Hand-over note: school robotics team, one match robot

The customer is a school team that builds one robot for one season and runs it itself. They want a competition robot that drives, gathers foam balls off the carpet, stores them and shoots them into a raised goal. Defenders get in its way, so it must sidestep without turning first, at 4.5 m/s or better. It must also gather at one end while it shoots, with the goal anywhere over at least 240° of bearings.

- **Balls:** 150 mm, 0.22 kg each. It should hold about thirty, a payload of 7 kg.
- **Goal:** rim 1.8 m up, hit from as far as 6 m.
- **Season rules:** frame 2,794 mm round at most. It starts the match inside the frame and never stands over 762 mm. It reaches no more than 305 mm past the frame. It weighs no more than 52.2 kg without battery and bumpers. Padded bumpers go all round.
- **Power:** 12 V, from the battery that the rules prescribe (lead, 18 Ah, 181 × 76 × 167 mm), through a 120 A main breaker. A match lasts 160 s.
- **Between matches:** students change the battery in three minutes with hand tools.
- **Treatment:** indoors, but rammed at full speed and dropped off its cart. Allow 5 g vertically.

Quantity is one a year. The budget for material and bought parts is about €12,000. The students' hours are free, but there is no money for tooling.

Our side is a general prototype shop: welding, press brake, lathes and mills, plastic and metal printing, saws, a router, a laser and a sewing bench. Regular suppliers do castings, mouldings, gears, springs, coatings and catalogue drive parts.

## Design

**What the rules and the rough play ask**

A square frame of 698.5 mm uses the whole 2,794 mm. I plan on 60 kg ready to play. At 5.1 m/s that carries ½ × 60 × 5.1² = 780 J. The bumper foam is 53 mm thick; if it gives 45 mm, the mean force is 17 kN and everything on board feels about 29 g. Vertically I use the 5 g of the brief.

**Driving one way, shooting another**

Six fixed wheels would be cheaper, but they must turn the robot before it can sidestep. I take four steered wheel modules. They could also aim a fixed shooter by turning the whole robot, but then the intake points away from the balls. So the shooter gets a turret.

Each wheel is geared 6.16 to 1 from a 6,000 rpm motor, which gives 5.2 m/s unloaded and about 5.1 m/s in use. Peak torque is 9 N·m, or 177 N at a 50.8 mm radius. Four wheels push 709 N, while the tyres grip about 589 N × 1.1 = 650 N. Empty, the tyres slip first, and with thirty balls aboard grip and push are about equal, so a lower gear would gain almost nothing.

**Where thirty balls lie**

Thirty balls packed at 60 % need about 88 litres. The low part of the frame is full of modules and battery, so the balls lie loose above it, and part of the hopper moves out with the intake. A sloping floor alone would let balls bridge at the exit. A 410 mm disc turns under them instead and carries them round a curved wall into a feeder. There two soft wheels, side by side, roll each ball up a ramp. The gap is 173 − 38 = 135 mm, so the ball is squeezed by 15 mm. It rises through a 166 mm hole in the turret's middle.

**An intake that comes back over the bumper**

The lead roller hangs down to 134 mm and the bumper's top is at 151 mm, so a straight drawer would run into it. A single arm clears the bumper but tips the hopper walls by 80°. A four-bar lifts the head over and leaves it within 6° of its working attitude.

The links are 6.35 mm polycarbonate, which flexes in a knock where aluminium would stay bent. Each upper link is driven by chain from one cross shaft. At peak, half of the 54 N·m on that shaft runs 660 mm to the far side. In stainless steel the 12.7 mm hexagon twists about 4°; in aluminium it would be about 13°, and the head would rack.

**Throwing six metres**

A 60° shot over 6 m needs about 8.8 m/s. The ball runs between a 101.6 mm flywheel and a hood that ends in a driven roller of half that diameter, at the same speed. Without slip it leaves at three quarters of the flywheel's rim speed, so 2,200 rpm is enough and 4,800 is there. The rims of two brass discs weigh 0.41 kg each and store about 44 J at 2,200 rpm. One ball takes 8.5 J.

The hood swings 30° about the flywheel's own axis. The squeeze on the ball stays the same at every angle, and its force passes through the pivot. The roller sets the shot at about 72° with the hood down and 42° with it up.

**Turning the shooter, with its wires**

A slewing ring of this bore is heavy and dear. Instead, six stacks of three small ball bearings trap the edge of a 200 mm hole in the deck. A 193-tooth ring is driven at 54 to 1.

Three motors ride on the turret. A slip ring for their currents would eat the budget, so their leads run in one sleeve round a sprung sheave. The sheave travels 260 mm and pays out 520 mm; the turret takes 516 mm over its 270°.

**Torque, axis by axis**

| Axis | Needs, N·m | Rated, N·m |
|---|---|---|
| Steering: 147 N × 1.1 × 9.5 mm | 1.5 | 14 |
| Intake fold: about 8 kg, rising 0.35 m per radian | 27 | 38 |
| Disc: 65 N × 0.4 × 0.15 m | 4 | 5 |
| Hood: about 2 kg at 0.2 m | 4 | 14 |

The turret has 25 N·m. With about 7 kg at a mean radius of 0.2 m it reaches its 830°/s in 0.16 s. The feeder has 1.7 N·m, or 45 N at its wheels, against a ball of 2.2 N.

At the fold's 75 N·m peak, each link chain pulls 37.5 / 0.0214 = 1,750 N and the motor's chain 1,950 N. Their working load is 2,100 N, but this counts on equal shares. As the far side winds up, the near chain can take more; the split has to be worked out and the peak current cut to suit.

**One robot, so no tooling**

- **Plates:** routed or laser-cut from 3 to 9.5 mm aluminium and polycarbonate. Inside corners keep the cutter's radius, and windows leave trusses.
- **Frame:** square and rectangular tube, sawn and drilled in jigs, with rivets. Where the modules' and the deck's bolts cross a tube, a sleeve stands on the far wall so that the tube can't be crushed.
- **Shafts:** 12.7 mm hexagon bar, sawn and, but for the cross shaft, tapped. The hexagon carries the torque, so there are no keyways.
- **Most pulleys, the hexagon shafts' spacers and the housings:** printed in PETG. The module covers and the feeder ramp are sintered nylon.
- **Bought:** sixteen motors in only two sizes, spur and bevel gears, belts, chains, bearings and soft wheels.

**Battery, power and leads**

The battery lies at 27.5° over the rear rail, so it draws out aft. Upright it would first have to be lifted 51 mm over that rail. Its leads run through a keyed plug to a fused hub, the positive one by way of the main breaker. Hub and controller hang face down over clear hatches in the belly pan, so fuses are reached from below. The roller motor's lead is tied to the left upper link, with a slack bow at the elbow.

**Building and opening it**

Rails and pan come first, then the modules from the bench, then electrics, fold drive, disc and feeder while the top is open. The deck goes on complete with its turret ring, then the shooter, hopper walls, battery, bumpers and intake. Belts are endless and go on with their pulleys.

For a battery change, two screws free the rear bumper half. The plug is pulled, two nuts release the bar across the lid, and the strap serves as a handle.

**Check against the brief**

- **Speed 4.5 m/s:** 5.2 m/s unloaded; to be tested on carpet.
- **Sidestepping:** met; all four wheels steer.
- **240° of aim:** met, 264° between soft limits. Intake and shooter have their own motors, so it can gather meanwhile; picking up off carpet is to be tested.
- **Thirty balls, 7 kg:** about 90 litres lie ahead of the deck, but side rails that come in by 12 mm each, for plate and pivot screws, take about 3 of them and leave 87, short of the 88 needed. The hopper must gain room elsewhere; then to be tested.
- **6 m shot:** to be tested. Speed and angle suffice if the ball doesn't slip.
- **Frame 2,794 mm:** a square round the rails measures exactly that. Side panels and gussets stand 6.35 mm outside them, so a string drawn over those is too long. The two brackets for the bumpers' seam pins, riveted to the side rails, stand 31.75 mm out and must be made to come off with the bumpers. Missed if the inspector measures that way. The side and rear rails must come in by the plates' 6.35 mm and by the height of their rivet and screw heads, so that panels and gussets form the outline; this narrows the hopper. The sheave of the turret's cable must come in with the left rail, which its axle screw clears by only 1.4 mm, and its 4 mm of spare sleeve must then be checked again.
- **Start inside the frame:** missed. The folded intake is inside, but the side panels, the gussets, the seam brackets, the lids of the rear and side cameras, the battery's lower rear edge and some leads are not. Those two lids stand 1.75 mm out and must come in with their post. The left camera's pod sits 10 mm forward of its post's middle, as it would otherwise stand out by nearly 9 mm, and the floor's front lip ends 0.25 mm inside. The network lead behind the radio loops about 35 mm out. The leads must move inside, and so must the battery, as a ram could bend the bumper's board against it; whether the feeder and the rear rail, once that has come in under it, leave it room has to be worked out.
- **762 mm high:** to be tested. It works out at about 761 mm with the intake folded, and one degree more of fold would break the limit, so the play in its chains and pivots has to be added up first.
- **305 mm reach:** met. The lead roller stands out 299.5 mm, and the turned shooter's cable passes the rear by about 60 mm.
- **Bumpers all round:** met, with a 3.6 mm seam in the middle of each side.
- **52.2 kg bare:** to be tested. The plan of 60 kg complete leaves room, but adding up catalogue masses gives as much as 52.0 kg bare. That leaves 0.2 kg for the changes still due, so parts to lighten must be chosen now. It is weighed before inspection.
- **160 s match:** to be tested. The controller holds the average to 120 A, which uses 5.3 Ah. The battery is rated at 18 Ah, but a lead battery gives far less at such a current.
- **Battery in three minutes:** to be tested.
- **Ramming and 5 g:** to be tested. A wall hit with the intake out lands on the lead roller. Strength sums are still due for roller, links and pivots, and for the battery's PETG cradle at 5.8 kg × 29 g = 1.65 kN.
- **€12,000:** not costed; a priced parts list must come before any order. Stock bar and tube, printed pulleys, two motor sizes and the bearing stacks serve it.

Some weak spots stay open. No motor has a brake, so the intake sinks slightly without power. Cut off half raised, its 8 kg can come all the way down on a hand, so an 8 × 60 mm ball-lock pin through the right side panel and its upper link holds it folded while anyone works there. Even the fold's full 27 N·m would load the pin with only 27 / 0.123 = 220 N. It hangs on the cart with a red ribbon, goes in before any other work and comes out before the drives are enabled; the model shows its holes only. It fits only the folded intake; against a fall from half way the fold drive needs a brake or counterspring, which isn't in the model yet. The model that follows still lacks the changes to frame, seam brackets, hopper, fold drive, cable sheave, rear and side cameras, battery and leads; all of them hold up its release. The turret's ring plate passes 1 mm above the deck's screw heads. A rear module comes out only after the gussets over it are drilled off.

design.py (build123d, millimetres) builds the pieces and their assembly, and ends with product, the parts list, where each made piece names the folder of its shop programs. Its other words: bodies: what moves as one, the first standing still; joins: how the copies of a body hold; joints: a tree, each at 0 in the pose drawn; stops: copies that meet at the end of a range; loops: pins that close a linkage; couples: gears, screws, belts and cables; rolls: how it runs on the floor; cables: drawn only; order: each copy with the way it comes from, and how far; show: about six seconds of the product at work; along: threaded on before the wire is fixed; yearly: how many are made in a year; spec: the ratings, loads, sizes and flows of such a product; drives: what moves each axis; tools: tool points with their payload. Part 1 of 7:

FILE: design.py
"""Competition robot: swerve base, four-bar intake, disc indexer and a turreted flywheel shooter."""
import math
from collections import defaultdict
from contextlib import contextmanager
from functools import cache

from build123d import *

# x to the right, y toward the intake, z up. Upright plates are drawn in (y, z) or (x, z) of the robot.


def polar(r, angle, centre=(0, 0)):
    return centre[0] + r * math.cos(math.radians(angle)), centre[1] + r * math.sin(math.radians(angle))


def bearing_of(a, b):
    """The direction from a to b, in degrees."""
    return math.degrees(math.atan2(b[1] - a[1], b[0] - a[0]))


def meet(a, ra, b, rb, side=1):
    """Where a circle of ra about a crosses one of rb about b; side 1 is left of a to b."""
    d = math.dist(a, b)
    return polar(ra, bearing_of(a, b) + side * math.degrees(math.acos((ra * ra + d * d - rb * rb) / (2 * ra * d))), a)


def circle_of(r, count, start=0, centre=(0, 0)):
    return [polar(r, start + 360 * k / count, centre) for k in range(count)]


# ---- Stock and standard faces
TUBE, TUBE_WALL, RAIL_H = 25.4, 1.6, 50.8  # 1 x 1 and 2 x 1 inch tube
PITCH = 12.7  # hole pitch of the tubes
PLATE, THICK, THIN, SHEET = 6.35, 9.525, 4.76, 3.0  # 1/4, 3/8 and 3/16 inch plate, 3 mm sheet
CLEAR_M3, CLEAR_M4, CLEAR_M5, CLEAR_M6, RIVET_HOLE = 3.4, 4.5, 5.3, 6.4, 5.1
HEX, HEX_BORE, HEX_PRINTED = 12.7, 12.76, 12.9  # 1/2 inch hex bar, and its bores
HEX_BEARING_D, HEX_BEARING_W, HEX_FLANGE_D, HEX_FLANGE_W = 28.575, 7.94, 31.1, 1.59  # FR8ZZ with hex bore
HEX_SEAT = 28.55  # its seat, N7
CRUSH_D, CRUSH_WALL, CRUSH_HOLE = 10, 2, 10.2  # a sleeve goes through one wall of a tube and stands on the other, so that a bolt can't crush it
RIVET_NUT_HOLE, RIVET_NUT_CUT, RIVET_NUT_HEAD = 7, 7.2, 1  # M5 blind rivet nut; its hole drilled, and cut by laser
BACKLASH = 0.12  # each gear's teeth are this much thinner
MODULE = 1.25
BELT_PITCH, BELT_W, PULLEY_W = 5, 9, 11.6  # HTD 5M
BELT_TOOTH, BELT_TOOTH_R, GROOVE, GROOVE_R, GROOVE_MOUTH = 2.06, 1.49, 2.2, 1.6, 3.5
CHAIN_PITCH, CHAIN_ROLLER, CHAIN_INSIDE, CHAIN_PLATE = 9.525, 5.08, 4.78, (8.6, 1.27)  # ANSI 35, 2100 N working load
MOTOR_PILOT, MOTOR_SHAFT, MOTOR_FLAT, MOTOR_SHAFT_L = 19.05, 8, 3.3, 35
MOTOR_COLLAR, HOOD_SHAFT_L, END_PLAY = 4, 18.5, 0.2  # a shaft ends this much short of what its end screw clamps
MOTOR_BORE = 8.02  # pinions and pulleys slide on, so that a motor can be changed
BIG_MOTOR_D, BIG_MOTOR_L, BIG_MOTOR_BOLTS = 60, 63.5, 50.8  # 60 mm class
SMALL_MOTOR_D, SMALL_MOTOR_L, SMALL_MOTOR_BOLTS = 44, 75, 34.9  # 44 mm class
PILOT_HOLE = 19.2
LEAD_IN = 0.4  # chamfer on shafts and posts
POCKET_R = 3.3  # corner radius that the router leaves
BALL_D = 150

# ---- Frame
HALF = 349.25  # half the frame, 27.5 inch square
RAIL_Z = 31.75  # underside of the rails
RAIL_TOP = RAIL_Z + RAIL_H
RAIL_L = 482.6
RAIL_MID = HALF - TUBE / 2
PAN_Z = RAIL_Z - SHEET
PAN_RIVETS = (-171.45, -76.2, 76.2, 171.45)  # along each rail
RAIL_ROWS = (RAIL_Z + PITCH, RAIL_TOP - PITCH)
CROSS_RAIL_TOP = RAIL_Z + TUBE

# ---- Bumpers
BUMPER_IN, BUMPER_OUT, BUMPER_Z, BUMPER_H, BUMPER_R = 357.5, 431, 24, 127, 14
CLOTH, BOARD, BUMPER_GAP, HEM_R = 0.8, 19, 1.8, 4
END_BOLT, BRACKET_SCREW_Z, BRACKET_SCREWS = 139.7, 108, (-7, 7)  # each half slides on, and two screws from above hold it, this far from the rail's middle
PAD_AT, PAD_SCREWS_Z = 101.6, RAIL_ROWS
SEAM_ANGLE, SEAM_PIN_Z, SEAM_PIN_HOLE = 31.75, RAIL_Z + RAIL_H / 2, 10.5  # the halves' arms slide onto pins at the middle of each side
BUMPER_ANGLE, ANGLE_WALL = 38.1, 3.175
BRACKET_Z = RAIL_TOP + RIVET_NUT_HEAD

# ---- Swerve module, in its own frame with the robot's corner toward +x +y
MODULE_INSET = 66.675
MODULE_AT = HALF - MODULE_INSET
WHEEL_D, WHEEL_W, WHEEL_RIM = 101.6, 38, 88
AXLE_Z, AXLE_D = WHEEL_D / 2, 9.525
BASE_Z = RAIL_TOP + TUBE  # underside of the module's base plate
RING_BEARING = (88.9, 101.6, 6.35)  # four-point contact, KA035XP0
BOSS_Z, HUB_Z, STEER_GEAR_Z, LOW_GEAR_Z, HIGH_GEAR_Z, TOP_PLATE_Z = 90.3, 104, 119.1, 126, 137, 145
BOSS_D, BOSS_BORE = 25, 16.5  # the hub's boss sets the bevel shaft's bearings 23 apart: 620 N on each at peak torque, of the 910 N that a 698 bears
SHIM, FLANGE_688 = 1.5, 1.1
IDLER_Z = TOP_PLATE_Z - 2 * (SHIM + 5)  # underside of the idler's hub, which holds two bearings
FORK_Y, FORK_SCREW_X = 26, 21
HUB_POCKET, HUB_POCKET_R, HUB_POCKET_DEEP = [(11, -23), (32, -23), (41, 0), (32, 23), (11, 23)], 5, 12  # one on each side of the hub's spine
STEER_TEETH, STEER_PINION, HIGH_TEETH, STEER_MOTOR_TEETH = 88, 13, 46, 12  # 26 to 1
DRIVE_MOTOR_TEETH, LOW_TEETH, SHAFT_TEETH, BEVEL_TEETH = 14, 32, 20, (15, 45)  # 6.16 to 1
BEVEL_MODULE, BEVEL_FACE, BEVEL_BACK, BEVEL_BOLTS = 1.5, 8, 15, 36
BEVEL_SHAFT_Y = (LOW_TEETH + SHAFT_TEETH) * MODULE / 2
IDLER_AT = (-HIGH_TEETH * MODULE, 0)
DRIVE_MOTOR_AT = (IDLER_AT[0] - (HIGH_TEETH + DRIVE_MOTOR_TEETH) * MODULE / 2, 0)
STEER_SHAFT_AT = (0, -(STEER_TEETH + STEER_PINION) * MODULE / 2)
STEER_MOTOR_AT = (0, STEER_SHAFT_AT[1] - (HIGH_TEETH + STEER_MOTOR_TEETH) * MODULE / 2)
MODULE_POSTS = ((38, 52), (-100, -38), (-38, -100))
MODULE_BOLTS = (-53.975, -79.375)  # along each rail
COVER_WALL, COVER_Z, COVER_WEB_Z, COVER_TOP = 1.6, 118, 156.6, 160  # the cover's rim, the flat between its drums, and their tops
COVER_DRUMS = (((0, 0), 59.2, 25), (DRIVE_MOTOR_AT, 32.4, 9), (STEER_MOTOR_AT, 30, 9))  # centre, radius, and that of the boss on top
COVER_SCREWS, COVER_SEAT, ENCODER_WAY = ((24, 30), (-85, -53), (-53, -85)), 3.4, (-57, -57)  # the encoder's lead drops through the windows of both plates
ENCODER_BOLTS, MAGNET_SEAT = 17, 6.1
SEAT_688, SEAT_698, SEAT_R6, RING_SEAT, RING_JOURNAL = 15.99, 18.99, 22.21, 101.61, 88.93  # bearing seats; of each bearing only one ring is pressed
SEAT_F688, CLUSTER_JOURNAL = 16.02, 8.008  # the steering cluster's bearings are tight on its journals, and slide into the plates
RING_SCREWS = circle_of(55, 8, 22.5)
PIN_HOLE = 8  # reamed
JOURNAL, PRESSED, SHOULDER = 7.99, 8.03, 10.4  # diameters: sliding in a bearing or the reamed hole, pressed in that hole, against an inner ring
SPACER_D, SPIGOTS, SPACER_TAP, IDLER_TAP = 11, (9, 4.4), 16, 14  # the spacers' spigots locate the top plate on the base plate


def centres(teeth, first, second, pitch=BELT_PITCH):
    """Centre distance for a belt or chain of that many teeth on two wheels."""
    free = teeth - (first + second) / 2
    return pitch / 4 * (free + math.sqrt(free * free - 2 * ((first - second) / math.pi) ** 2))


def gear_centres(first, second):
    return (first + second) * MODULE / 2


# ---- Deck
BEAM_TOP = 360
BEAM_Z, DECK_TOP = BEAM_TOP - TUBE / 2, BEAM_TOP + PLATE
POST_L, POST_SPAN = 177.8, 44 * PITCH
LEFT_POST_X = RAIL_MID - POST_SPAN
STUB_BEAM_L, CROSS_BEAM_L, FRONT_BEAM_L = 44.45, 273.05, 457.2
GUSSET_HOLES = [BEAM_Z - k * PITCH for k in range(8, 13)]  # heights of the holes in the open gussets
TRAY_Z, CLEAR_SHEET = 314, 3.2
TRAY_BOLTS = [(x, -RAIL_MID) for x in (57.15, 184.15, 234.95)]
TRAY_POSTS, TRAY_POST_FLATS, TRAY_POST_L, TRAY_SHIM = ((339.5, -255), (339.5, -228)), 15.9, 12.7, 8
POST_PLATE = (330, 349, -277, -218)  # the two small plates: left, right, rear, front
RADIO_AT, RADIO_SIZE, RADIO_FACE = (317, -278), (64, 130, 40), -57  # the radio's end, from the housing's middle
RADIO_PORT_Z, RADIO_SOCKET, RADIO_JACK = 22, 12, -7  # height of its ports, and x of the RJ45 socket and of the round jack
RADIO_SCREWS = ((277, -334), (277, -230))
LAMP_AT, LAMP_Z = (317, -208), 419
CAMERA_Z, CAMERA_FACE, CAMERA_DEEP = 275, 343, 18  # lens height, and the housing's front from the robot's middle
CAMERA_BACK = CAMERA_FACE - CAMERA_DEEP
CAMERA_SHAPE = [(0, -29), (86, -31), (66, 31), (0, 31)]
CAMERA_SCREWS, CAMERA_LENS = ((78, -25), (62, 25)), (46, -2)
POD_FOOT, POD_RIM, POD_NOSE = (64, 38, 9), (54, 42, 14), (26, 24, 11)  # the left camera's pod: height, width and corner radius at the post, at its joint and round the lens
POD_OUT, POD_FORE, POD_TILT, POD_TURN, POD_LID, POD_POCKET, POD_SCREW = 33, 10, 11, 35, 18, 6, 22  # it looks up, and toward the rear left corner; forward of its post's middle it stays inside the frame

# ---- Turret
TURRET = (-46, -137)
DECK_BORE, BALL_WAY = 200, 166
STACK_R, STACKS, STACK_SHIM = 94.38, 6, 0.725  # the shims are picked to suit the deck's thickness
RING_Z = DECK_TOP + 6.05
RING_TOP, RING_GEAR_Z = RING_Z + PLATE, BEAM_TOP - 6.05 - PLATE
RING_TEETH, TURRET_PINION_TEETH, TURRET_PULLEYS, TURRET_PULLEY = 193, 18, (12, 60), 24
TURRET_WHEEL, TURRET_WHEEL_H = (-140, -278), 25.6
TURRET_PINION = meet(TURRET, gear_centres(RING_TEETH, TURRET_PINION_TEETH), TURRET_WHEEL, centres(50, TURRET_PULLEY, TURRET_PULLEY), -1)
TURRET_MOTOR = polar(centres(115, *TURRET_PULLEYS), 100, TURRET_WHEEL)
TURRET_PLATE_Z = 296
TURRET_RANGE = (-70, 200)  # 270 degrees, evenly about the cable's fairlead
STOP_R, STOP_HEAD = 145.5, 8.5  # a screw head under the ring plate's tab meets one on the deck at each end
STOP_ANGLE = 2 * math.degrees(math.asin(STOP_HEAD / 2 / STOP_R))
TURRET_STOPS = [polar(STOP_R, end - 90 + side * STOP_ANGLE, TURRET) for end, side in zip(TURRET_RANGE, (-1, 1))]
TURRET_HANGERS = ((-196.85, -RAIL_MID), (-57.15, -RAIL_MID), (LEFT_POST_X, -285.75), (LEFT_POST_X, -133.35))
ZERO_SWITCH = (TURRET[0], TURRET[1] - 160)

# ---- The turret's cable way. A sleeve rises from the pan to a clamp under the deck, hangs round a sprung sheave, and comes up through a fairlead to two fenders on the turret.
CABLE_D, CABLE_GRIP = 16, 15  # loose braid over six 5.3 mm2 wires and CAN, and the gap that holds it
FAIRLEAD, THROAT_D, BELL_R, FAIRLEAD_SPIGOT = (-308, -12), 20, 17, 30
FAIRLEAD_SCREWS = circle_of(23, 2, 90)
FENDER_NOSE, FENDER_CORNER, FENDER_H, FENDER_LIP = (27.5, 204, 20), (131, 209, 15), 22, 5  # (x, y, r) from the turret's axis; the corner keeps the sleeve outside the belts
FENDER_SCREWS = ((19, 196), (26, 216))
SHEAVE_R, SHEAVE_W = 27, 20  # to the sleeve's middle
SHEAVE_Y = FAIRLEAD[1] - SHEAVE_R
SLIDER_FACE, SLIDER_W, SLIDER_BELOW, SLIDER_ABOVE = FAIRLEAD[0] + SHEAVE_W / 2 + 0.5, 24, 35, 33
SLIDER_LOW, SLIDER_HIGH = RAIL_Z + SLIDER_BELOW, BEAM_TOP - SLIDER_ABOVE  # the sheave's travel gives 520 of sleeve, and the turret takes 516
TAKE_UP_ROD, REEL_CORD = (SLIDER_FACE + SLIDER_W / 2, SHEAVE_Y - 13), (SLIDER_FACE + 5, SHEAVE_Y + 19)
REEL_D, REEL_W = 44, 20
ANCHOR_R, ANCHOR_TURN, ANCHOR_SCREWS = 23, -48, ((-9, -14), (9, -14))
ANCHOR_AT, ANCHOR_Z = polar(ANCHOR_R, ANCHOR_TURN, (FAIRLEAD[0], SHEAVE_Y - SHEAVE_R)), BEAM_TOP - CABLE_GRIP + CABLE_D / 2 - ANCHOR_R


def sheave_height(turn):
    """How high the sheave stands at a turn of the turret, while the sleeve lies round the far fender's corner."""
    reach, (x, y, r), nose = math.dist(TURRET, FAIRLEAD), FENDER_CORNER, FENDER_NOSE
    fairlead, r = polar(reach, bearing_of(TURRET, FAIRLEAD) - turn), r + CABLE_D / 2
    free = math.sqrt(math.dist((-x, y), fairlead) ** 2 - r * r)
    wrapped = r * (math.radians(bearing_of(fairlead, (-x, y))) + math.atan2(r, free))
    return round(SLIDER_LOW + 1 + (nose[0] * math.pi / 2 + x - nose[0] + wrapped + free - (reach - nose[1])) / 2)

# ---- Shooter; x from the turret's axis
ARM_IN, SIDE_IN, DIAMOND_IN, MID_PLATE_IN = 79.65, 107, 131, 22
ARM_OUT, SIDE_OUT = ARM_IN + PLATE, SIDE_IN + PLATE
FLY, FLY_D, FLY_W, FLY_GAP, DISC_W, DISC_IN = (-244, 443), 101.6, 50.8, 4, 14, 63.5
GREEN_D, GREEN_W, GEAR_W = 50.8, 25.4, 7
TOP_ROLLER, LOW_ROLLER, HOOD_BAR = polar(211, 18, FLY), (-30, 437), (-56, 539)
ROLLER_PULLEY, LOW_GEAR_TEETH, TOP_GEAR_TEETH = 18, 26, 30
LOW_IDLER = meet(FLY, centres(91, ROLLER_PULLEY, ROLLER_PULLEY), LOW_ROLLER, gear_centres(LOW_GEAR_TEETH, LOW_GEAR_TEETH), -1)
TOP_IDLER = meet(FLY, centres(88, ROLLER_PULLEY, ROLLER_PULLEY), TOP_ROLLER, gear_centres(TOP_GEAR_TEETH, TOP_GEAR_TEETH))
IDLER_POSTS = ((-110, 499), HOOD_BAR)
SECTOR_TEETH, HOOD_PINION_TEETH, HELIX, SECTOR_W, SECTOR_BACK, GUIDE_R, HOOD_SWING = 388, 30, 25, 39, 224, 187, 30
HOOD_PINION_ANGLE = 18.7
HOOD_PINION = polar(gear_centres(SECTOR_TEETH, HOOD_PINION_TEETH), HOOD_PINION_ANGLE, FLY)
HOOD_MOTOR, HOOD_GEARS, HOOD_PULLEYS = (30, 401.5), (16, 48), (15, 24)
HOOD_JACK = meet(HOOD_PINION, centres(55, *HOOD_PULLEYS), HOOD_MOTOR, gear_centres(*HOOD_GEARS))
MID_POSTS = ((48, 426), (24.5, 465))
SECTOR_SCREWS, RIB_SCREWS = (polar(233, 21.5, FLY), polar(231.5, 9.5, FLY)), (polar(200, 8, FLY), polar(222, 6.5, FLY))
SECTOR_FOOT, GUIDE_T = -14.2, 9  # the guide reaches as low as the teeth, so that it meets the ball with the hood open
FLY_PULLEYS = (16, 20)
FLY_MOTOR = polar(centres(132, *FLY_PULLEYS), -6.3, FLY)
FLY_MOTOR_2 = polar(centres(41, FLY_PULLEYS[0], FLY_PULLEYS[0]), 92, FLY_MOTOR)
DIAMOND_POSTS = ((-92, 430), (-40, 461), (-68, 402), (-19, 415))
BLOCK, BLOCK_L, BLOCK_Y = 12.7, 76.2, (-225, -82)

# ---- Indexer, hopper floor and feeder; what lies inside the blue wall
INDEXER = (0, 38.1)
DISC_D, DISC_BORE, CARRIER_D, CARRIER_Z, CARRIER_T, WALL_R, WALL_T = 410, 169, 200, 113, 3.2, 252, 2  # the disc ends just outside the balls' track, clear of the battery
DISC_Z = CARRIER_Z + CARRIER_T
DISC_TOP = DISC_Z + SHEET
WALL_FROM, WALL_TO, WALL_LOW, WALL_HIGH = -80, 226, 114, 272  # it ends inside the feeder's mouth
WALL_FEET, WALL_RIVET_Z = (-40, 0, 180), 75  # directions of the wall's brackets, and the height of their rivets
INDEXER_PULLEYS, INDEXER_HUB_Z, INDEXER_POST_D, INDEXER_SEAT, SLEEVE_D, CONE_TOP = (12, 84), 102, 24.97, 37.1, 28.575, 215
INDEXER_MOTOR, INDEXER_MOTOR_Z = polar(centres(166, *INDEXER_PULLEYS), 218, INDEXER), 96
INDEXER_MOTOR_POSTS = circle_of(38, 2, 128, INDEXER_MOTOR)
FLOOR_Z, FLOOR_SLOPE, FLOOR_HALF, COLLAR_R, COLLAR_END = 162, 9, 292, 270, 230  # the floor rises from the disc's axis toward the intake; a collar of it backs the wall's left panel
FLOOR_TOP, FLOOR_R, FLOOR_EASE, FLOOR_END, FLOOR_LEFT, FLOOR_RIGHT = FLOOR_Z + SHEET, WALL_R + WALL_T + 0.5, 30, -10, -310, 326
LIP_Y, LIP_FRONT, LIP_BEND = 303, 349, 3  # the floor's level lip, whose front is turned down just inside the frame
LIP_Z = FLOOR_Z + (LIP_Y - INDEXER[1]) * math.tan(math.radians(FLOOR_SLOPE))
LIP_POSTS, FLOOR_POSTS, FOOT_POSTS = [(148, 314), (-148, 314)], [(-290, 10), polar(262, COLLAR_END - 2, INDEXER)], [(266, -37), (305, 10)]
FOOT_H, FOOT_WALL, FOOT_CORNER, FOOT_RIM = 20, 2.4, 4, [(319, -116), (331, -36), (330, 30)]  # the grey foot beside the wall, and its outer arc
WALL_RIB_T, WALL_RIB_R, WALL_RIB_EAR, WALL_RIB_SCREWS = 12.7, 274, 45, (-75, -48, -21)  # a rib backs the right panel from the feeder to the foot
WALL_RIB_Z = FLOOR_Z + WALL_RIB_T / 2
FEEDER_W, FEED_WHEEL_D, RAMP_R = 160, 76.2, 173
FEEDER_REAR = TURRET[1] - FEEDER_W / 2
FEED_WHEEL = (TURRET[0] + RAMP_R - BALL_D / 2, DISC_TOP + RAMP_R)
FEED_PULLEYS = (12, 36)
FEED_MOTOR = polar(centres(56, *FEED_PULLEYS), 9, FEED_WHEEL)
FEEDER_POSTS = (*[polar(RAMP_R + 10, a, FEED_WHEEL) for a in (188, 202, 226)], (-26, 128.5), (90, 322))  # the first four carry the ramp
FEEDER_FEET, FEEDER_LEG, FEEDER_ARCH, FEEDER_HEAD = (-147, 81), 18, 123, (101.6, 139.7)  # the rear plate stands on two legs astride the battery

# ---- Intake; points are (y, z), and x is that of the right side
UPPER_PIVOT, LOWER_PIVOT, LATTICE_NOSE = (155, 197), (276, 189), (91, 487)
ROLLER_PULLEYS, ROLLER_D, ROLLER_WALL, ROLLER_L = (12, 24), 50.8, 1.6, 520
ROLLER_1 = (490, 290)
ROLLER_2 = polar(centres(64, 24, 24), -31, ROLLER_1)
ROLLER_3 = polar(centres(61, 24, 24), -59, ROLLER_2)
ROLLER_MOTOR = polar(centres(57, *ROLLER_PULLEYS), 11, ROLLER_1)
KICKER_PIVOT, KICKER_BAR, STRUT_PIVOT, KICKER_D = (349, 257), (462, 76), (621, 258), 16
KICKER_GUIDES = ((499, 55), (465, 120))  # two more bars keep the ball 6 to 22 deep in the rollers from floor to bumper
KICKER_WALL, KICKER_PLUG_D, KICKER_PLUG_HEAD, KICKER_PLUG_L = 1.5, 12.85, 2, 22  # the bars are tubes, with a tapped plug bonded into each end
HEAD_IN, LINK_IN, KICKER_IN, HOPPER_OUT = 270, 302, 320, 317.5
HEAD_OUT, LINK_OUT, HOPPER_IN, STRUT_IN = HEAD_IN + PLATE, LINK_IN + PLATE, HOPPER_OUT - CLEAR_SHEET, KICKER_IN + PLATE + 5 + 1
SPROCKET_T, SPROCKET_L = 4.3, 12.7  # over the teeth, and over the hub
SPROCKET_IN = HALF - SPROCKET_L  # the chains to the links run close behind the lattice panels
HOPPER_FRONT, HOPPER_TOP, STRIP = 626, 505, 12.7
ROOF_START, ROOF_TILT, ROOF_L = (455, 331), 12.5, 152.4  # the middle of the strips under the roof
ROOF_BOLTS = [polar(s, ROOF_TILT, ROOF_START) for s in (12.7, 88.9, 139.7)]
CORNER_Z, CORNER_L = 300, 158.75
CORNER_Y = HOPPER_FRONT - CLEAR_SHEET - STRIP / 2
CORNER_SIDE_SCREWS, CORNER_FRONT_SCREWS = (19.05, 95.25, 146.05), (57.15, 133.35)
GUARD_POSTS = ((531, 325), (565, 277))
FOLD_PLANETARY, FOLD_CHAINS = 27, {"Motor chain": (28, 12, 18), "Fold chain": (32, 10, 14)}  # links, and the teeth of both sprockets
FOLD_SWING = 80  # folded, the intake is inside the frame; on its way it stays under 762, the 30 inch limit
FOLD_PIN, FOLD_PIN_HOLE = (148, 320), 8.2  # an 8 mm pin through panel and upper link holds the intake folded while anyone works there
CROSS_SHAFT = polar(centres(*FOLD_CHAINS["Fold chain"], CHAIN_PITCH), -102, UPPER_PIVOT)
FOLD_MOTOR, FOLD_PLATE_IN, GEARBOX_L = polar(centres(*FOLD_CHAINS["Motor chain"], CHAIN_PITCH), 220, CROSS_SHAFT), 298, 60
FOLD_PLATE_BOLTS, FOLD_POST_D = ((38.1, RAIL_ROWS[1]), (139.7, RAIL_ROWS[0])), 11
LATTICE_RIVETS = [(y, z) for y in (114.3, 165.1, 215.9) for z in RAIL_ROWS]
PIVOT_BLOCK_IN, PIVOT_BLOCK_SCREWS = SPROCKET_IN - 4 - PLATE, ((188, 163), (190, 202))
LINK_ROOT_R, LINK_HUB_D, LINK_HUB_BOLTS = 22, 42, circle_of(16, 6, 30)
LINK_TIES, LINK_TIE_LOOP = {"Pivot tie": 45, "Elbow tie": 165}, (22.5, 16)  # how far from its pivot the roller motor's lead is tied to the left upper link, and the tie's width and height round the lead

# ---- Fixed hopper wall
WALL_Y, WALL_FRONT, WALL_TOP, WALL_SKIRT, WALL_BEND = -84, 64, 555, 165, 4
WALL_KNEE, WALL_WING, WALL_SKIRT_Y, WALL_RETURN_FOOT = 218, 40, -45, (296, 290)
WING_FOOT = (224, 405)  # the cable fenders pass under the wing
WALL_FRONT_EDGE = [(WALL_FRONT, RAIL_TOP), (WALL_FRONT, 445, 20), (100, 476), (100, 496), (84, 512, 10), (84, WALL_TOP)]
SIDE_LINER_RIVETS = [(y, z) for y in (-56, 26) for z in (185, 247, 310, 372)]
REAR_LINER_RIVETS = ((238, 432), (326, 440), (326, 352))
LINER_TOP, LINER_FOOT, LINER_BEND = 450, 136, 3
SIDE_LINER_EDGE = [(WALL_SKIRT_Y, WALL_SKIRT), (WALL_SKIRT_Y, LINER_FOOT, 3), (WALL_FRONT - 1, LINER_FOOT, 3), (WALL_FRONT - 1, 380, 3), (-70, LINER_TOP)]  # (y, z)
REAR_LINER_EDGE = [(226, LINER_TOP, 3), (226, 292, 3), (298, 292, 3), (298, WALL_SKIRT, 3)]  # (x, z)
FLAP_T, FLAP_EDGE = 2, [(WALL_FRONT + 1, 374), (148, 369, 20), (179, 354, 20), (180, 230), (242, 226), (234, 386, 30), (221, 421), (127, 431), (95, 414, 10), (WALL_FRONT + 1, 428)]

# ---- The battery leans back in its bay, under the feeder and over the rear rail
BATTERY, BATTERY_X, BATTERY_FOOT, BATTERY_TILT = (181, 76, 167), -35, (-205, 24), 27.5  # (y, z) of its lowest edge
STRAP_AT, STRAP_W, STRAP_T, STRAP_SLACK = 122, 38, 1.5, 22  # from the battery's base
CRADLE_IN, CRADLE_T, CRADLE_LEDGE = BATTERY[0] / 2 + STRAP_T + 0.5, 8, 22  # from its middle
CRADLE_SCREWS = [(BATTERY_X + side * (CRADLE_IN - 4), y) for side in (1, -1) for y in (-305, -272)]
BAR_ENDS, BAR_BOLTS, BAR_LUG = (-27, 112.7), (74.6, 100), 14  # x of the drilled bar across the battery's lid, and the depth of the lug that it is bolted to
BAR_PAD, BAR_SEAT = (20, 20, 3), BATTERY[2] + 2.4  # the bar seats on its lug, this far from the battery's base, and squeezes a rubber pad onto the lid

# ---- Electrics on the pan
HUB_AT, CONTROLLER_AT, GYRO_AT, STAND_AT = (0, -87), (0, 215), (0, 95), (122, -242)
HATCHES, HATCH, SHELF_Z = (HUB_AT, CONTROLLER_AT), (236, 150), 76  # hub and controller hang face down over hatches, so that fuses, lights and terminals are seen and reached from below
SHELF_POSTS, HATCH_SCREWS = ([(a * 128, b * y) for a in (1, -1) for b in (1, -1)] for y in (58, 25))
SHELF_SPINE = 30  # a shelf is a spine between two end bars
SADDLE = (60, 21, 16)  # inside width and height, and length
HUB_CHANNELS = range(-96, 81, 16)  # x of the terminals in each of its two rows
PAN_UNITS = {"Distribution hub": (HUB_AT, 95), "Controller": (CONTROLLER_AT, 55), "Gyro": (GYRO_AT, 15), "Breaker stand": (STAND_AT, 20),
             "Spring reel": ((REEL_CORD[0] + REEL_D / 2 - 3, REEL_CORD[1]), 14)}  # place, half the screws' spacing


# ======== Sketch helpers ========

def closed(corners):
    """A face from corners, each one point or the three points of an arc, joined by straight lines."""
    edges = []
    for corner, after in zip(corners, corners[1:] + corners[:1]):
        if len(corner) == 3:
            edges.append(Edge.make_three_point_arc(*corner))
        if math.dist(corner[-1], after[0]) > 1e-5:
            edges.append(Edge.make_line(corner[-1], after[0]))
    face = Face(Wire(edges))
    return face if face.normal_at().Z > 0 else -face


def outline(points, r=0):
    """A polygon with its corners rounded by r, or by a point's own third number."""
    corners = []
    for before, p, after in zip(points[-1:] + points[:-1], points, points[1:] + points[:1]):
        radius, a, b = p[2] if len(p) > 2 else r, bearing_of(p, before), bearing_of(p, after)
        half = ((b - a + 180) % 360 - 180) / 2
        leg, rise = radius / math.tan(math.radians(abs(half))), radius / math.sin(math.radians(abs(half))) - radius
        corners.append([polar(leg, a, p), polar(rise, a + half, p), polar(leg, b, p)] if radius else [p[:2]])
    return closed(corners)


def wrap(circles):
    """The outline that runs anticlockwise round circles (x, y, r); it passes inside of those with a negative r."""
    normals = [bearing_of(a, b) - math.degrees(math.acos((a[2] - b[2]) / math.dist(a[:2], b[:2]))) for a, b in zip(circles, circles[1:] + circles[:1])]
    corners = []
    for c, start, end in zip(circles, normals[-1:] + normals[:-1], normals):
        sweep = (end - start) % 360 if c[2] > 0 else -((start - end) % 360)
        corners.append([polar(c[2], start + sweep * f, c) for f in (0, 0.5, 1)])
    return closed(corners)


def window(points, rib, r=POCKET_R):
    """The lightening window that ribs of this width leave between the nodes of a truss; None if the cutter has no room."""
    if sum(a[0] * b[1] - a[1] * b[0] for a, b in zip(points, points[1:] + points[:1])) < 0:
        points = points[::-1]
    centres = []
    for before, p, after in zip(points[-1:] + points[:-1], points, points[1:] + points[:1]):
        half = (bearing_of(p, before) - bearing_of(p, after)) % 360 / 2
        centres.append(polar((rib / 2 + r) / math.sin(math.radians(half)), bearing_of(p, after) + half, p))
    if any((d[0] - c[0]) * (b[0] - a[0]) + (d[1] - c[1]) * (b[1] - a[1]) < 20 for a, b, c, d in zip(points, points[1:] + points[:1], centres, centres[1:] + centres[:1])):
        return None
    return wrap([(*c, r) for c in centres])


def truss(nodes, cells, rib, r=POCKET_R):
    """Windows of a truss: nodes are named by one letter, and each word of cells goes round one window."""
    return [w for cell in cells.split() if (w := window([nodes[n] for n in cell], rib, r))]


def discs(d, points):
    return [Face(Wire.make_circle(d / 2, Plane((*p[:2], 0)))) for p in points]


def hexagon(flats):
    return outline(circle_of(flats / math.sqrt(3), 6))


def flatted(d, flat):
    """A round section with one flat, that far from its axis."""
    angle = math.degrees(math.acos(flat / (d / 2)))
    return closed([[polar(d / 2, a) for a in (angle, 180, -angle)]])


def tooth_angle(teeth, r, module, backlash):
    """Half the angle that an involute tooth of 20 degrees fills at radius r."""
    pitch_r, pressure = teeth * module / 2, math.radians(20)
    at_r = math.acos(min(pitch_r * math.cos(pressure) / r, 1))
    return math.degrees((math.pi * module / 2 - backlash) / (2 * pitch_r) + math.tan(pressure) - pressure - math.tan(at_r) + at_r)


def gear_teeth(teeth, turns, module=MODULE, backlash=BACKLASH):
    """The corners of involute teeth that stand at these angles."""
    pitch_r = teeth * module / 2
    root, tip = pitch_r - 1.25 * module, pitch_r + module
    foot = max(root, pitch_r * math.cos(math.radians(20)))
    flank = [(r, tooth_angle(teeth, r, module, backlash)) for r in (foot, (foot + tip) / 2, tip)]
    corners = []
    for turn in turns:
        corners += [[polar(root, turn - flank[0][1])], [polar(r, turn - a) for r, a in flank], [polar(r, turn + a) for r, a in flank[::-1]], [polar(root, turn + flank[0][1])]]
    return corners


def gear_face(teeth, module=MODULE, backlash=BACKLASH):
    return closed(gear_teeth(teeth, [360 * k / teeth for k in range(teeth)], module, backlash))


def pulley_r(teeth):
    """Radius over the teeth of an HTD pulley."""
    return teeth * BELT_PITCH / (2 * math.pi) - 0.57


def pulley_face(teeth):
    r = pulley_r(teeth)
    mouth, corners = math.degrees(GROOVE_MOUTH / 2 / r), []
    for turn in (360 * k / teeth for k in range(teeth)):
        root = polar(r - GROOVE + GROOVE_R, turn)
        corners += [[polar(GROOVE_R, turn + a, root) for a in (-105, 180, 105)], [polar(r, turn + a) for a in (mouth, 180 / teeth, 360 / teeth - mouth)]]
    return closed(corners)


def cut_plate(edge, thickness, *openings):
    """A flat piece lying on z = 0: its outline less lists of openings."""
    with BuildPart() as plate:
        with BuildSketch():
            add(edge)
            if faces := [face for group in openings for face in group]:
                add(faces, mode=Mode.SUBTRACT)
        extrude(amount=thickness)
    return plate.part


def turned(profile):
    """A round piece from its half section (r, z)."""
    with BuildPart() as piece:
        with BuildSketch(Plane.XZ):
            add(outline(profile))
        revolve(axis=Axis.Z)
    return piece.part


def by_diameters(profile):
    return turned([(d / 2, z) for d, z in profile])


def ring(bore, d, length):
    return turned([(bore / 2, 0), (d / 2, 0), (d / 2, length), (bore / 2, length)])


def level(z):
    return Plane.XY.offset(z)


FROM_FLOOR = (Align.CENTER, Align.CENTER, Align.MIN)


# ======== Standard parts ========

@cache
def make_cap_screw(d, length):  # ISO 4762
    head, key = {3: (5.5, 2.5), 4: (7, 3), 5: (8.5, 4), 6: (10, 5)}[d]
    with BuildPart() as screw:
        add(turned([(0, -length), (0.38 * d, -length), (d / 2, 0.12 * d - length), (d / 2, 0), (head / 2, 0), (head / 2, 0.9 * d), (head / 2 - 0.08 * d, d), (0, d)]))
        extrude(level(d) * hexagon(key), -0.55 * d, mode=Mode.SUBTRACT)
    return screw.part


@cache
def make_button_screw(d, length):  # ISO 7380
    head, high, key = {3: (5.7, 1.65, 2), 4: (7.6, 2.2, 2.5), 5: (9.5, 2.75, 3), 6: (10.5, 3.3, 4)}[d]
    with BuildPart() as screw:
        with BuildSketch(Plane.XZ):
            add(closed([[(0, -length)], [(0.38 * d, -length)], [(d / 2, 0.12 * d - length)], [(d / 2, 0)], [(head / 2, 0)],
                        [(head / 2, 0.15 * high), (0.38 * head, 0.66 * high), (0.65 * key, high)], [(0, high)]]))
        revolve(axis=Axis.Z)
        extrude(level(high) * hexagon(key), -0.6 * high, mode=Mode.SUBTRACT)
    return screw.part


@cache
def make_set_screw():  # ISO 4026, M4 x 4
    with BuildPart() as screw:
        add(turned([(0, -4), (1.55, -4), (2, -3.5), (2, 0), (0, 0)]))
        extrude(hexagon(2), -1.56, mode=Mode.SUBTRACT)
    return screw.part


@cache
def make_lock_nut(d):  # ISO 10511
    flats, body, high = {3: (5.5, 2.4, 4), 4: (7, 3.2, 5), 5: (8, 4.7, 6.2), 6: (10, 5.2, 7), 8: (13, 6.8, 9.2)}[d]
    with BuildPart() as nut:
        extrude(hexagon(flats), body)
        Cylinder(0.45 * flats, high, align=FROM_FLOOR)
        Hole(d / 2)
    return nut.part


@cache
def make_washer(bore, d, thickness):
    return ring(bore, d, thickness)


@cache
def make_rivet(grip):  # 4.8 blind rivet as set
    return turned([(1.3, 1.6), (3.2, 1.3), (4.9, 0.6), (4.9, 0), (2.4, 0), (2.4, -grip - 0.05), (3.4, -grip - 0.15), (3.4, -grip - 2), (2.4, -grip - 4.5), (0, -grip - 4.5), (0, 0.2), (1.3, 0.2)])


@cache
def make_rivet_nut(wall=TUBE_WALL):  # M5, as set
    grip, r = wall + 0.05, RIVET_NUT_HOLE / 2 - 0.02
    return turned([(2.8, RIVET_NUT_HEAD), (5, RIVET_NUT_HEAD), (5, 0), (r, 0), (r, -grip), (4.7, -grip), (4.7, -grip - 1.4), (r, -grip - 1.4), (r, -10), (2.5, -10), (2.5, -4.6), (2.8, -4.6)])


def make_pan_rivet_nut():
    return make_rivet_nut(SHEET)


@cache
def make_outer_ring(bore, d, width):
    return ring(bore + (d - bore) / 3 + 0.06, d, width)


@cache
def make_inner_ring(bore, d, width):
    return ring(bore, bore + (d - bore) / 3, width)


@cache
def make_bearing_f688_outer():  # the flange is at the top
    bore, d, width = BEARINGS["F688"]
    with BuildPart() as outer:
        add(make_outer_ring(bore, d, width))
        add(Pos(Z=width - FLANGE_688) * ring(d - 1, d + 2, FLANGE_688))
    return outer.part


@cache
def make_flanged_outer_ring():  # the flange lies under z = 0
    r, flange, top = HEX_BEARING_D / 2, HEX_FLANGE_D / 2, HEX_BEARING_W - HEX_FLANGE_W
    return turned([(9.53, 0.6 - HEX_FLANGE_W), (12, 0.6 - HEX_FLANGE_W), (12, -HEX_FLANGE_W), (flange, -HEX_FLANGE_W), (flange, 0), (r, 0), (r, top - 0.3), (r - 0.3, top),
                   (12, top), (12, top - 0.6), (9.53, top - 0.6)])


@cache
def make_hex_inner_ring():
    with BuildPart() as inner:
        with Locations((0, 0, -HEX_FLANGE_W)):
            Cylinder(9.5, HEX_BEARING_W, align=FROM_FLOOR)
        extrude(hexagon(HEX_BORE), HEX_BEARING_W, both=True, mode=Mode.SUBTRACT)
    return inner.part


def motor_case(d, length, bolts):
    """Brushless motor with its controller under the finned end cap; the face lies on z = 0, the shaft points up."""
    with BuildPart() as case:
        add(turned([(4.05, 2), (MOTOR_PILOT / 2, 2), (MOTOR_PILOT / 2, 0), (d / 2 - 1, 0), (d / 2, -1), (d / 2, 16 - length), (d / 2 - 0.8, 15.5 - length), (d / 2, 15 - length),
                    (d / 2, 3 - length), (d / 2 - 3, -length), (0, -length), (0, 18 - length), (d / 4 + 0.3, 18 - length), (d / 4 + 0.3, -10), (4.05, -10)]))
        with Locations((bolts / 2, 0), (-bolts / 2, 0)):
            Hole(2.5, 8)
        with Locations((0, 0, -length)), GridLocations(d / 6, 0, 4, 1):
            Box(d / 16, d / 2, 3, mode=Mode.SUBTRACT)
    return case.part


def motor_rotor(d, length, shaft=MOTOR_SHAFT_L):
    r = MOTOR_SHAFT / 2
    with BuildPart() as rotor:
        add(turned([(0, 18.1 - length), (d / 4, 18.1 - length), (d / 4, -10.1), (r, -10.1), (r, 2.1), (r + 1, 2.1), (r + 1, MOTOR_COLLAR), (0, MOTOR_COLLAR)]))
        extrude(level(MOTOR_COLLAR) * flatted(MOTOR_SHAFT, MOTOR_FLAT), shaft - END_PLAY - MOTOR_COLLAR)
        with Locations((0, 0, shaft)):
            Hole(2, 11)
    return rotor.part


def motor_bore():
    return flatted(MOTOR_BORE, MOTOR_FLAT + (MOTOR_BORE - MOTOR_SHAFT) / 2)


@cache
def make_big_motor():
    return motor_case(BIG_MOTOR_D, BIG_MOTOR_L, BIG_MOTOR_BOLTS)


@cache
def make_big_rotor():
    return motor_rotor(BIG_MOTOR_D, BIG_MOTOR_L)


@cache
def make_small_motor():
    return motor_case(SMALL_MOTOR_D, SMALL_MOTOR_L, SMALL_MOTOR_BOLTS)


@cache
def make_small_rotor():
    return motor_rotor(SMALL_MOTOR_D, SMALL_MOTOR_L)


@cache
def make_short_rotor():  # the hood motor's shaft ends in its pinion
    return motor_rotor(SMALL_MOTOR_D, SMALL_MOTOR_L, HOOD_SHAFT_L)


@cache
def make_gear(teeth, width, bore):
    """A stock spur gear; bore: "motor" (8 with a flat) or "hex"."""
    hole = motor_bore() if bore == "motor" else hexagon(HEX_BORE)
    if bore != "hex":
        return cut_plate(gear_face(teeth), width, [hole])
    with BuildPart() as gear:
        extrude(level(0.4) * gear_face(teeth), width - 0.8)
        Cylinder(9, width, align=FROM_FLOOR)  # bosses that clear a bearing's outer ring
        extrude(hole, width, mode=Mode.SUBTRACT)
    return gear.part


def drilled_tube(length, high=TUBE, down=(), across=(), rows=(0,), sleeved=(), one_wall=()):
    """Tube along x from 0, TUBE wide in y; holes at these stations through its top and bottom, and in rows through its sides.
    sleeved: stations whose top hole takes a crush sleeve; one_wall: (point, outward, diameter) of other holes through one wall."""
    with BuildPart() as tube:
        with BuildSketch(Plane.YZ):
            Rectangle(TUBE, high)
            Rectangle(TUBE - 2 * TUBE_WALL, high - 2 * TUBE_WALL, mode=Mode.SUBTRACT)
        extrude(amount=length)
        for plane, points in ((Plane.XY, [(x, 0) for x in down]), (Plane.XZ, [(x, z) for x in across for z in rows])):
            if points:
                with BuildSketch(plane):
                    with Locations(*points):
                        Circle(RIVET_HOLE / 2)
                extrude(amount=high, both=True, mode=Mode.SUBTRACT)
        for point, out, d in [*one_wall, *[((x, 0, high / 2), (0, 0, 1), CRUSH_HOLE) for x in sleeved]]:
            with Locations(Plane(point, z_dir=out)):
                Hole(d / 2, 2 * TUBE_WALL)
    return tube.part


def stations(length, pitch=PITCH):
    return [PITCH + k * pitch for k in range(int((length - 1.5 * PITCH) / pitch) + 1)]


@cache
def make_tapping_screw(d, length):
    head, high = {2.9: (5.5, 2.41), 3.5: (6.6, 2.9), 4.2: (8, 3.49), 4.8: (9.1, 3.98)}[d]
    with BuildPart() as screw:
        add(turned([(0, -length), (0.1 * d, -length), (d / 2, 0.8 * d - length), (d / 2, 0), (head / 2, 0), (head / 2, 0.55 * high), (0.33 * head, high), (0, high)]))
        with Locations((0, 0, high)), PolarLocations(0, 2, angular_range=180):
            Box(0.5 * head, 0.12 * head, high, mode=Mode.SUBTRACT)
    return screw.part


@cache
def make_soft_wheel(d, width, spokes):
    """Rubber wheel on a hex bore; with spokes it is a compliant one."""
    with BuildPart() as wheel:
        Cylinder(d / 2, width, align=FROM_FLOOR)
        chamfer(wheel.edges().filter_by(GeomType.CIRCLE), 1)
        extrude(hexagon(HEX_BORE), width, mode=Mode.SUBTRACT)
        with PolarLocations(d / 4 + 3.5, spokes):
            Hole(min(d / 4 - 8.5, 0.8 * (d / 4 + 3.5) * math.sin(math.pi / spokes)))
    return wheel.part


def pulley(teeth, bore, hub=0, width=PULLEY_W, top_flange=True):
    """Flanged HTD pulley; the hub stands on top of it."""
    r = pulley_r(teeth)
    with BuildPart() as wheel:
        extrude(pulley_face(teeth), width)
        add(turned([(0, 0), (r + 1.6, 0), (r + 1.6, 0.9), (0, 0.9)]))
        if top_flange:
            add(turned([(0, width - 1.1), (r - 0.1, width - 1.1), (r + 1, width - 0.4), (r + 1, width), (0, width)]))
        if hub:
            extrude(level(width) * discs(18.8, [(0, 0)])[0], hub)
        extrude(bore, width + hub, mode=Mode.SUBTRACT)
    return wheel.part


@cache
def make_belt(teeth, first, second):
    """Endless HTD belt round a pulley at the origin and one on +x; its teeth are drawn on the free runs only."""
    apart, r1, r2 = centres(teeth, first, second), pulley_r(first) + 0.02, pulley_r(second) + 0.02
    lean = math.degrees(math.acos((r1 - r2) / apart))
    inside = []
    for side, start, end, r_start, r_end, c_start, c_end in ((-1, 0, apart, r1, r2, (0, 0), (apart, 0)), (1, apart, 0, r2, r1, (apart, 0), (0, 0))):
        a, b = polar(r_start, side * lean, c_start), polar(r_end, side * lean, c_end)
        along, run = bearing_of(a, b), math.dist(a, b)
        inside.append([polar(r_start, -side * lean, c_start), polar(r_start, 90 - side * 90, c_start), a])
        first_s, last_s = (math.sqrt(5 * r) + 2.5 for r in (r_start, r_end))
        for k in range(int((run - first_s - last_s) / BELT_PITCH) + 1):
            middle = polar(first_s + k * BELT_PITCH, along, a)
            crown = polar(BELT_TOOTH - BELT_TOOTH_R, along + 90, middle)
            inside += [[polar(-BELT_TOOTH_R, along, middle)], [polar(BELT_TOOTH_R, along + a, crown) for a in (180, 90, 0)], [polar(BELT_TOOTH_R, along, middle)]]
    return cut_plate(wrap([(0, 0, r1 + 1.7), (apart, 0, r2 + 1.7)]), BELT_W, [closed(inside)])


def layers(length, layer=0.2):
    """The whole printed layers that go into a length."""
    return math.floor(length / layer) * layer


def hex_spacer(length, d=18):
    return cut_plate(discs(d, [(0, 0)])[0], length, [hexagon(HEX_PRINTED)])


def bar(section, length, thread=5, depth=16):
    """A length of bar along z, chamfered and tapped at both ends."""
    size = section.bounding_box().size
    end, over = size.Y / 2 - LEAD_IN, (size.X - size.Y) / 2 + 2 * LEAD_IN
    with BuildPart() as rod:
        extrude(section, length)
        if thread:
            add(turned([(0, 0), (end, 0), (end + over, over), (end + over, length - over), (end, length), (0, length)]), mode=Mode.INTERSECT)
        if thread and length < 2 * depth + 6:
            Hole(thread / 2)
        elif thread:
            with Locations((0, 0, 0), (0, 0, length - depth)):
                Cylinder(thread / 2, depth, align=FROM_FLOOR, mode=Mode.SUBTRACT)
    return rod.part


def hex_shaft(length, thread=5):
    return bar(hexagon(HEX), length, thread)


def standoff(length, d=9.5, thread=5):
    return bar(discs(d, [(0, 0)])[0], length, thread)


def square_bar(length, size, down=(), across=()):
    """Square bar along x from 0, with holes (station, diameter) through its top and through its side."""
    with BuildPart() as strip:
        Box(length, size, size, align=(Align.MIN, Align.CENTER, Align.CENTER))
        for holes, axis in ((down, (0, 0, 1)), (across, (0, 1, 0))):
            for x, d in holes:
                with Locations(Plane((x, 0, 0), z_dir=axis)):
                    Hole(d / 2)
    return strip.part

def angle(foot, high, length, foot_holes, leg_holes):
    """Angle along y about its middle, heel at the origin, foot along +x; holes are (x, y, d) in the foot and (y, z, d) in the leg."""
    with BuildPart() as bracket:
        with BuildSketch(Plane.XZ):
            add(outline([(0, 0), (foot, 0), (foot, ANGLE_WALL), (ANGLE_WALL, ANGLE_WALL), (ANGLE_WALL, high), (0, high)]))
        extrude(amount=length / 2, both=True)
        for x, y, d in foot_holes:
            with Locations((x, y, 0)):
                Hole(d / 2)
        for y, z, d in leg_holes:
            with Locations(Plane((0, y, z), z_dir=(1, 0, 0))):
                Hole(d / 2)
    return bracket.part


def block(x, y, z, r=0, at=(0, 0, 0)):
    """A box standing on a point, with its upright edges rounded."""
    return Solid.extrude(Pos(*at) * outline([(-x / 2, -y / 2), (x / 2, -y / 2), (x / 2, y / 2), (-x / 2, y / 2)], r), (0, 0, z))


def seats(*points):
    return discs(HEX_SEAT, points)


def shapes(r, *polygons):
    return [w for points in polygons if (w := window(points, 0, r))]


# ======== Swerve module; what lies under its cover ========

def motor_holes(at, bolts, turn=0):
    return discs(PILOT_HOLE, [at]) + discs(CLEAR_M5, circle_of(bolts / 2, 2, turn, at))


RISER_Y = MODULE_INSET - TUBE / 2
RISER_BOLTS = [p for s in MODULE_BOLTS for p in ((s, RISER_Y), (RISER_Y, s))]
FORK_SCREWS = [(sx * FORK_SCREW_X, sy * (FORK_Y + THICK / 2)) for sx in (1, -1) for sy in (1, -1)]


@cache
def make_module_riser():
    return square_bar(2 * TUBE, TUBE, down=[(s * PITCH, CLEAR_M5) for s in (1, 3)])


@cache
def make_module_base_plate():
    edge = MODULE_INSET
    with BuildPart() as plate:
        add(cut_plate(outline([(edge, edge), (-92, edge), (-126, 14), (-126, -24), (-22, -126), (8, -126), (edge, -92)], 6), THICK,
                      discs(RING_BEARING[1] - 4, [(0, 0)]), motor_holes(DRIVE_MOTOR_AT, BIG_MOTOR_BOLTS, 90), motor_holes(STEER_MOTOR_AT, SMALL_MOTOR_BOLTS),
                      discs(SEAT_F688, [STEER_SHAFT_AT]), discs(4, RING_SCREWS), discs(CLEAR_M5, RISER_BOLTS), discs(PIN_HOLE, MODULE_POSTS),
                      [outline([(-79, -14), (-61, -14), (-46, -46), (-17, -61), (-17, -80), (-44, -88), (-88, -44)], 5), outline([(-62, 14), (-50, 42), (-80, 42), (-80, 14)], 5),
                       outline([(17, -61), (42, -49), (42, -86), (17, -86)], 5)]))
        Cylinder(RING_SEAT / 2, RING_BEARING[2], align=FROM_FLOOR, mode=Mode.SUBTRACT)
    return plate.part


def top_plate_edge(more=0):
    return wrap([(*p, r + more) for p, r in ((MODULE_POSTS[0], 8), (IDLER_AT, 14), (MODULE_POSTS[1], 8), (MODULE_POSTS[2], 8), (STEER_SHAFT_AT, 16))])


def cover_form(under):
    """A module's cover as a solid, this far under its outside."""
    gear_r, edge, top = (HIGH_TEETH / 2 + 1) * MODULE + 1 + COVER_WALL, 3, COVER_TOP - under
    with BuildPart() as form:
        with BuildSketch(level(COVER_Z)):
            add([top_plate_edge(0.8 + COVER_WALL - under), *discs(2 * (gear_r - under), [IDLER_AT, STEER_SHAFT_AT])])
        extrude(amount=COVER_WEB_Z - under - COVER_Z)
        for centre, r, boss in COVER_DRUMS:
            crown = [(0, top)] if under else [(boss + 1, top), (boss, top + 2), (0, top + 2)]
            with Locations(centre):
                add(turned([(0, COVER_Z), (r - under, COVER_Z), (r - under, top - edge), (r - under - edge, top), *crown]))
    return form.part


@cache
def make_module_cover():  # a round drum over the steering gear and one over each motor keep balls, leads and fingers out of the teeth
    seat = TOP_PLATE_Z + THIN
    with BuildPart() as cover:
        add(cover_form(0))
        add(cover_form(COVER_WALL), mode=Mode.SUBTRACT)
        with Locations(*[(*p, seat) for p in COVER_SCREWS]):
            Cylinder(5, COVER_WEB_Z - seat, align=FROM_FLOOR)
        with Locations((*COVER_SCREWS[0], seat)):
            Cylinder(5, COVER_TOP - seat, align=FROM_FLOOR)
        with Locations(*[(*p, COVER_TOP) for p in COVER_SCREWS]):
            CounterBoreHole(CLEAR_M3 / 2, 3.3, COVER_TOP - seat - COVER_SEAT)
    return cover.part


@cache
def make_module_top_plate():
    return cut_plate(top_plate_edge(), THIN,
                     discs(8.6, [(0, 0)]), discs(PIN_HOLE, [IDLER_AT, *MODULE_POSTS]), discs(SEAT_F688, [STEER_SHAFT_AT]), discs(3, [*circle_of(ENCODER_BOLTS, 2, 45), *COVER_SCREWS]),
                     [outline([(-88, -38), (-56, -14), (-26, -14), (-14, -26), (-16, -60), (-38, -88)], 5)])


@cache
def make_module_spacer():  # z = 0 on the base plate
    high = TOP_PLATE_Z - BASE_Z - THICK
    foot, top = -SPIGOTS[0], high + SPIGOTS[1]
    return by_diameters([(0, foot + SPACER_TAP), (5, foot + SPACER_TAP), (5, foot), (JOURNAL - 0.8, foot), (JOURNAL, foot + 0.4), (JOURNAL, 0), (SPACER_D, 0), (SPACER_D, high), (JOURNAL, high), (JOURNAL, top - 0.4),
                         (JOURNAL - 0.8, top), (5, top), (5, top - SPACER_TAP), (0, top - SPACER_TAP)])


@cache
def make_bearing_retainer():  # holds the steering bearing's outer ring up against its shoulder, all round
    return cut_plate(outline(circle_of(62, 8, 22.5), 4), SHEET, discs(RING_BEARING[1] - 4, [(0, 0)]), discs(CLEAR_M4, RING_SCREWS))


def hub_pockets():
    return [outline([(side * x, y) for x, y in HUB_POCKET], HUB_POCKET_R) for side in (1, -1)]


@cache
def make_steering_hub():
    seat, shoulder, high, foot = RING_JOURNAL / 2, BASE_Z - HUB_Z, STEER_GEAR_Z - HUB_Z, BOSS_Z - HUB_Z
    width = BEARINGS["698"][2]
    with BuildPart() as hub:
        add(turned([(0, 0), (seat + 1.5, 0), (seat + 1.5, shoulder), (seat, shoulder), (seat, high - 0.5), (seat - 0.5, high), (0, high)]))
        extrude(level(foot) * discs(BOSS_D, [(0, BEVEL_SHAFT_Y)])[0], -foot)
        with Locations((0, 0)):
            Hole(PIN_HOLE / 2)
        with Locations((0, BEVEL_SHAFT_Y)):
            Hole(BOSS_BORE / 2)
            with Locations((0, 0, foot), (0, 0, high - width)):
                Cylinder(SEAT_698 / 2, width, align=FROM_FLOOR, mode=Mode.SUBTRACT)
        with Locations(*FORK_SCREWS):
            Hole(CLEAR_M5 / 2)
        with BuildSketch(level(high)):
            add(hub_pockets())
        extrude(amount=-HUB_POCKET_DEEP, mode=Mode.SUBTRACT)
    return hub.part


@cache
def make_boss_spacer():  # between the inner rings, so that the end screw doesn't load the balls
    return ring(8.1, 11, STEER_GEAR_Z - BOSS_Z - 2 * BEARINGS["698"][2])


@cache
def make_shaft_gear_spacer():
    return ring(8.1, 11, LOW_GEAR_Z - STEER_GEAR_Z)


@cache
def make_cluster_spacer():  # between the drive cluster's inner rings
    return ring(8.1, 11, HIGH_GEAR_Z + PLATE - LOW_GEAR_Z - 2 * BEARINGS["688"][2])


@cache
def make_hub_ring():  # the steering gear presses it on the bearing's inner ring
    return ring(RING_JOURNAL + 0.3, RING_JOURNAL + 4, STEER_GEAR_Z - BASE_Z - RING_BEARING[2])


@cache
def make_steering_gear():
    return cut_plate(gear_face(STEER_TEETH), PLATE, discs(10.6, [(0, 0)]), discs(13, [(0, BEVEL_SHAFT_Y)]), discs(CLEAR_M5, FORK_SCREWS), discs(24, [(34, 0), (-34, 0), (0, -33)]))


@cache
def make_fork():  # the axle at the origin
    top = HUB_Z - AXLE_Z
    with BuildPart() as fork:
        add(cut_plate(outline([(-11, -12, 9), (11, -12, 9), (28, 28, 10), (28, top), (14.5, top), (14.5, 20, 6), (-14.5, 20, 6), (-14.5, top), (-28, top), (-28, 28, 10)]), THICK, discs(9.55, [(0, 0)])))
        for x in (FORK_SCREW_X, -FORK_SCREW_X):
            with Locations(Plane((x, top, THICK / 2), z_dir=(0, 1, 0))):
                Hole(2.5, 14)
    return fork.part


@cache
def make_centre_post():
    low, high = STEER_GEAR_Z - HUB_Z - 1, TOP_PLATE_Z + 2 - STEER_GEAR_Z  # z = 0 on the hub
    collar = LOW_GEAR_Z - STEER_GEAR_Z
    return by_diameters([(0, -low), (PRESSED - 0.8, -low), (PRESSED, 0.4 - low), (PRESSED, 0), (SHOULDER, 0), (SHOULDER, collar), (JOURNAL, collar), (JOURNAL, high - 0.2), (JOURNAL - 0.4, high),
                         (MAGNET_SEAT, high), (MAGNET_SEAT, high - 4), (0, high - 4)])


@cache
def make_idler_pin():  # z = 0 under the top plate; a screw from above draws its head against the bearings
    foot, top = IDLER_Z - TOP_PLATE_Z, SPIGOTS[1]
    return by_diameters([(0, foot - 2), (SHOULDER, foot - 2), (SHOULDER, foot), (JOURNAL, foot), (JOURNAL, top - 0.4), (JOURNAL - 0.8, top), (5, top), (5, top - IDLER_TAP), (0, top - IDLER_TAP)])


@cache
def make_idler_gear():  # a shoulder lies between its two bearings
    high = 2 * BEARINGS["688"][2] + SHIM
    with BuildPart() as gear:
        extrude(level(HIGH_GEAR_Z - IDLER_Z) * gear_face(HIGH_TEETH), PLATE)
        Cylinder(10, high, align=FROM_FLOOR)
        Hole(7)
        with Locations((0, 0, 0), (0, 0, high - 5)):
            Cylinder(SEAT_688 / 2, 5, align=FROM_FLOOR, mode=Mode.SUBTRACT)
    return gear.part


@cache
def make_encoder_magnet():
    return by_diameters([(0, 0), (6, 0), (6, 6), (0, 6)])


@cache
def make_steering_encoder():
    with BuildPart() as encoder:
        extrude(outline([(-21, -13), (21, -13), (21, 13), (-21, 13)], 8), 3)
        Cylinder(13, 8, align=FROM_FLOOR)
        with Locations((ENCODER_BOLTS, 0), (-ENCODER_BOLTS, 0)):
            Hole(CLEAR_M3 / 2)
    return encoder.part


@cache
def make_drive_cluster():  # z = 0 at its underside
    rise = HIGH_GEAR_Z - LOW_GEAR_Z
    with BuildPart() as cluster:
        extrude(gear_face(LOW_TEETH), 7)
        Cylinder(12, rise, align=FROM_FLOOR)
        extrude(level(rise) * gear_face(HIGH_TEETH), PLATE)
        Hole(7)
        with Locations((0, 0, 0), (0, 0, rise + PLATE - 5)):
            Cylinder(SEAT_688 / 2, 5, align=FROM_FLOOR, mode=Mode.SUBTRACT)
    return cluster.part
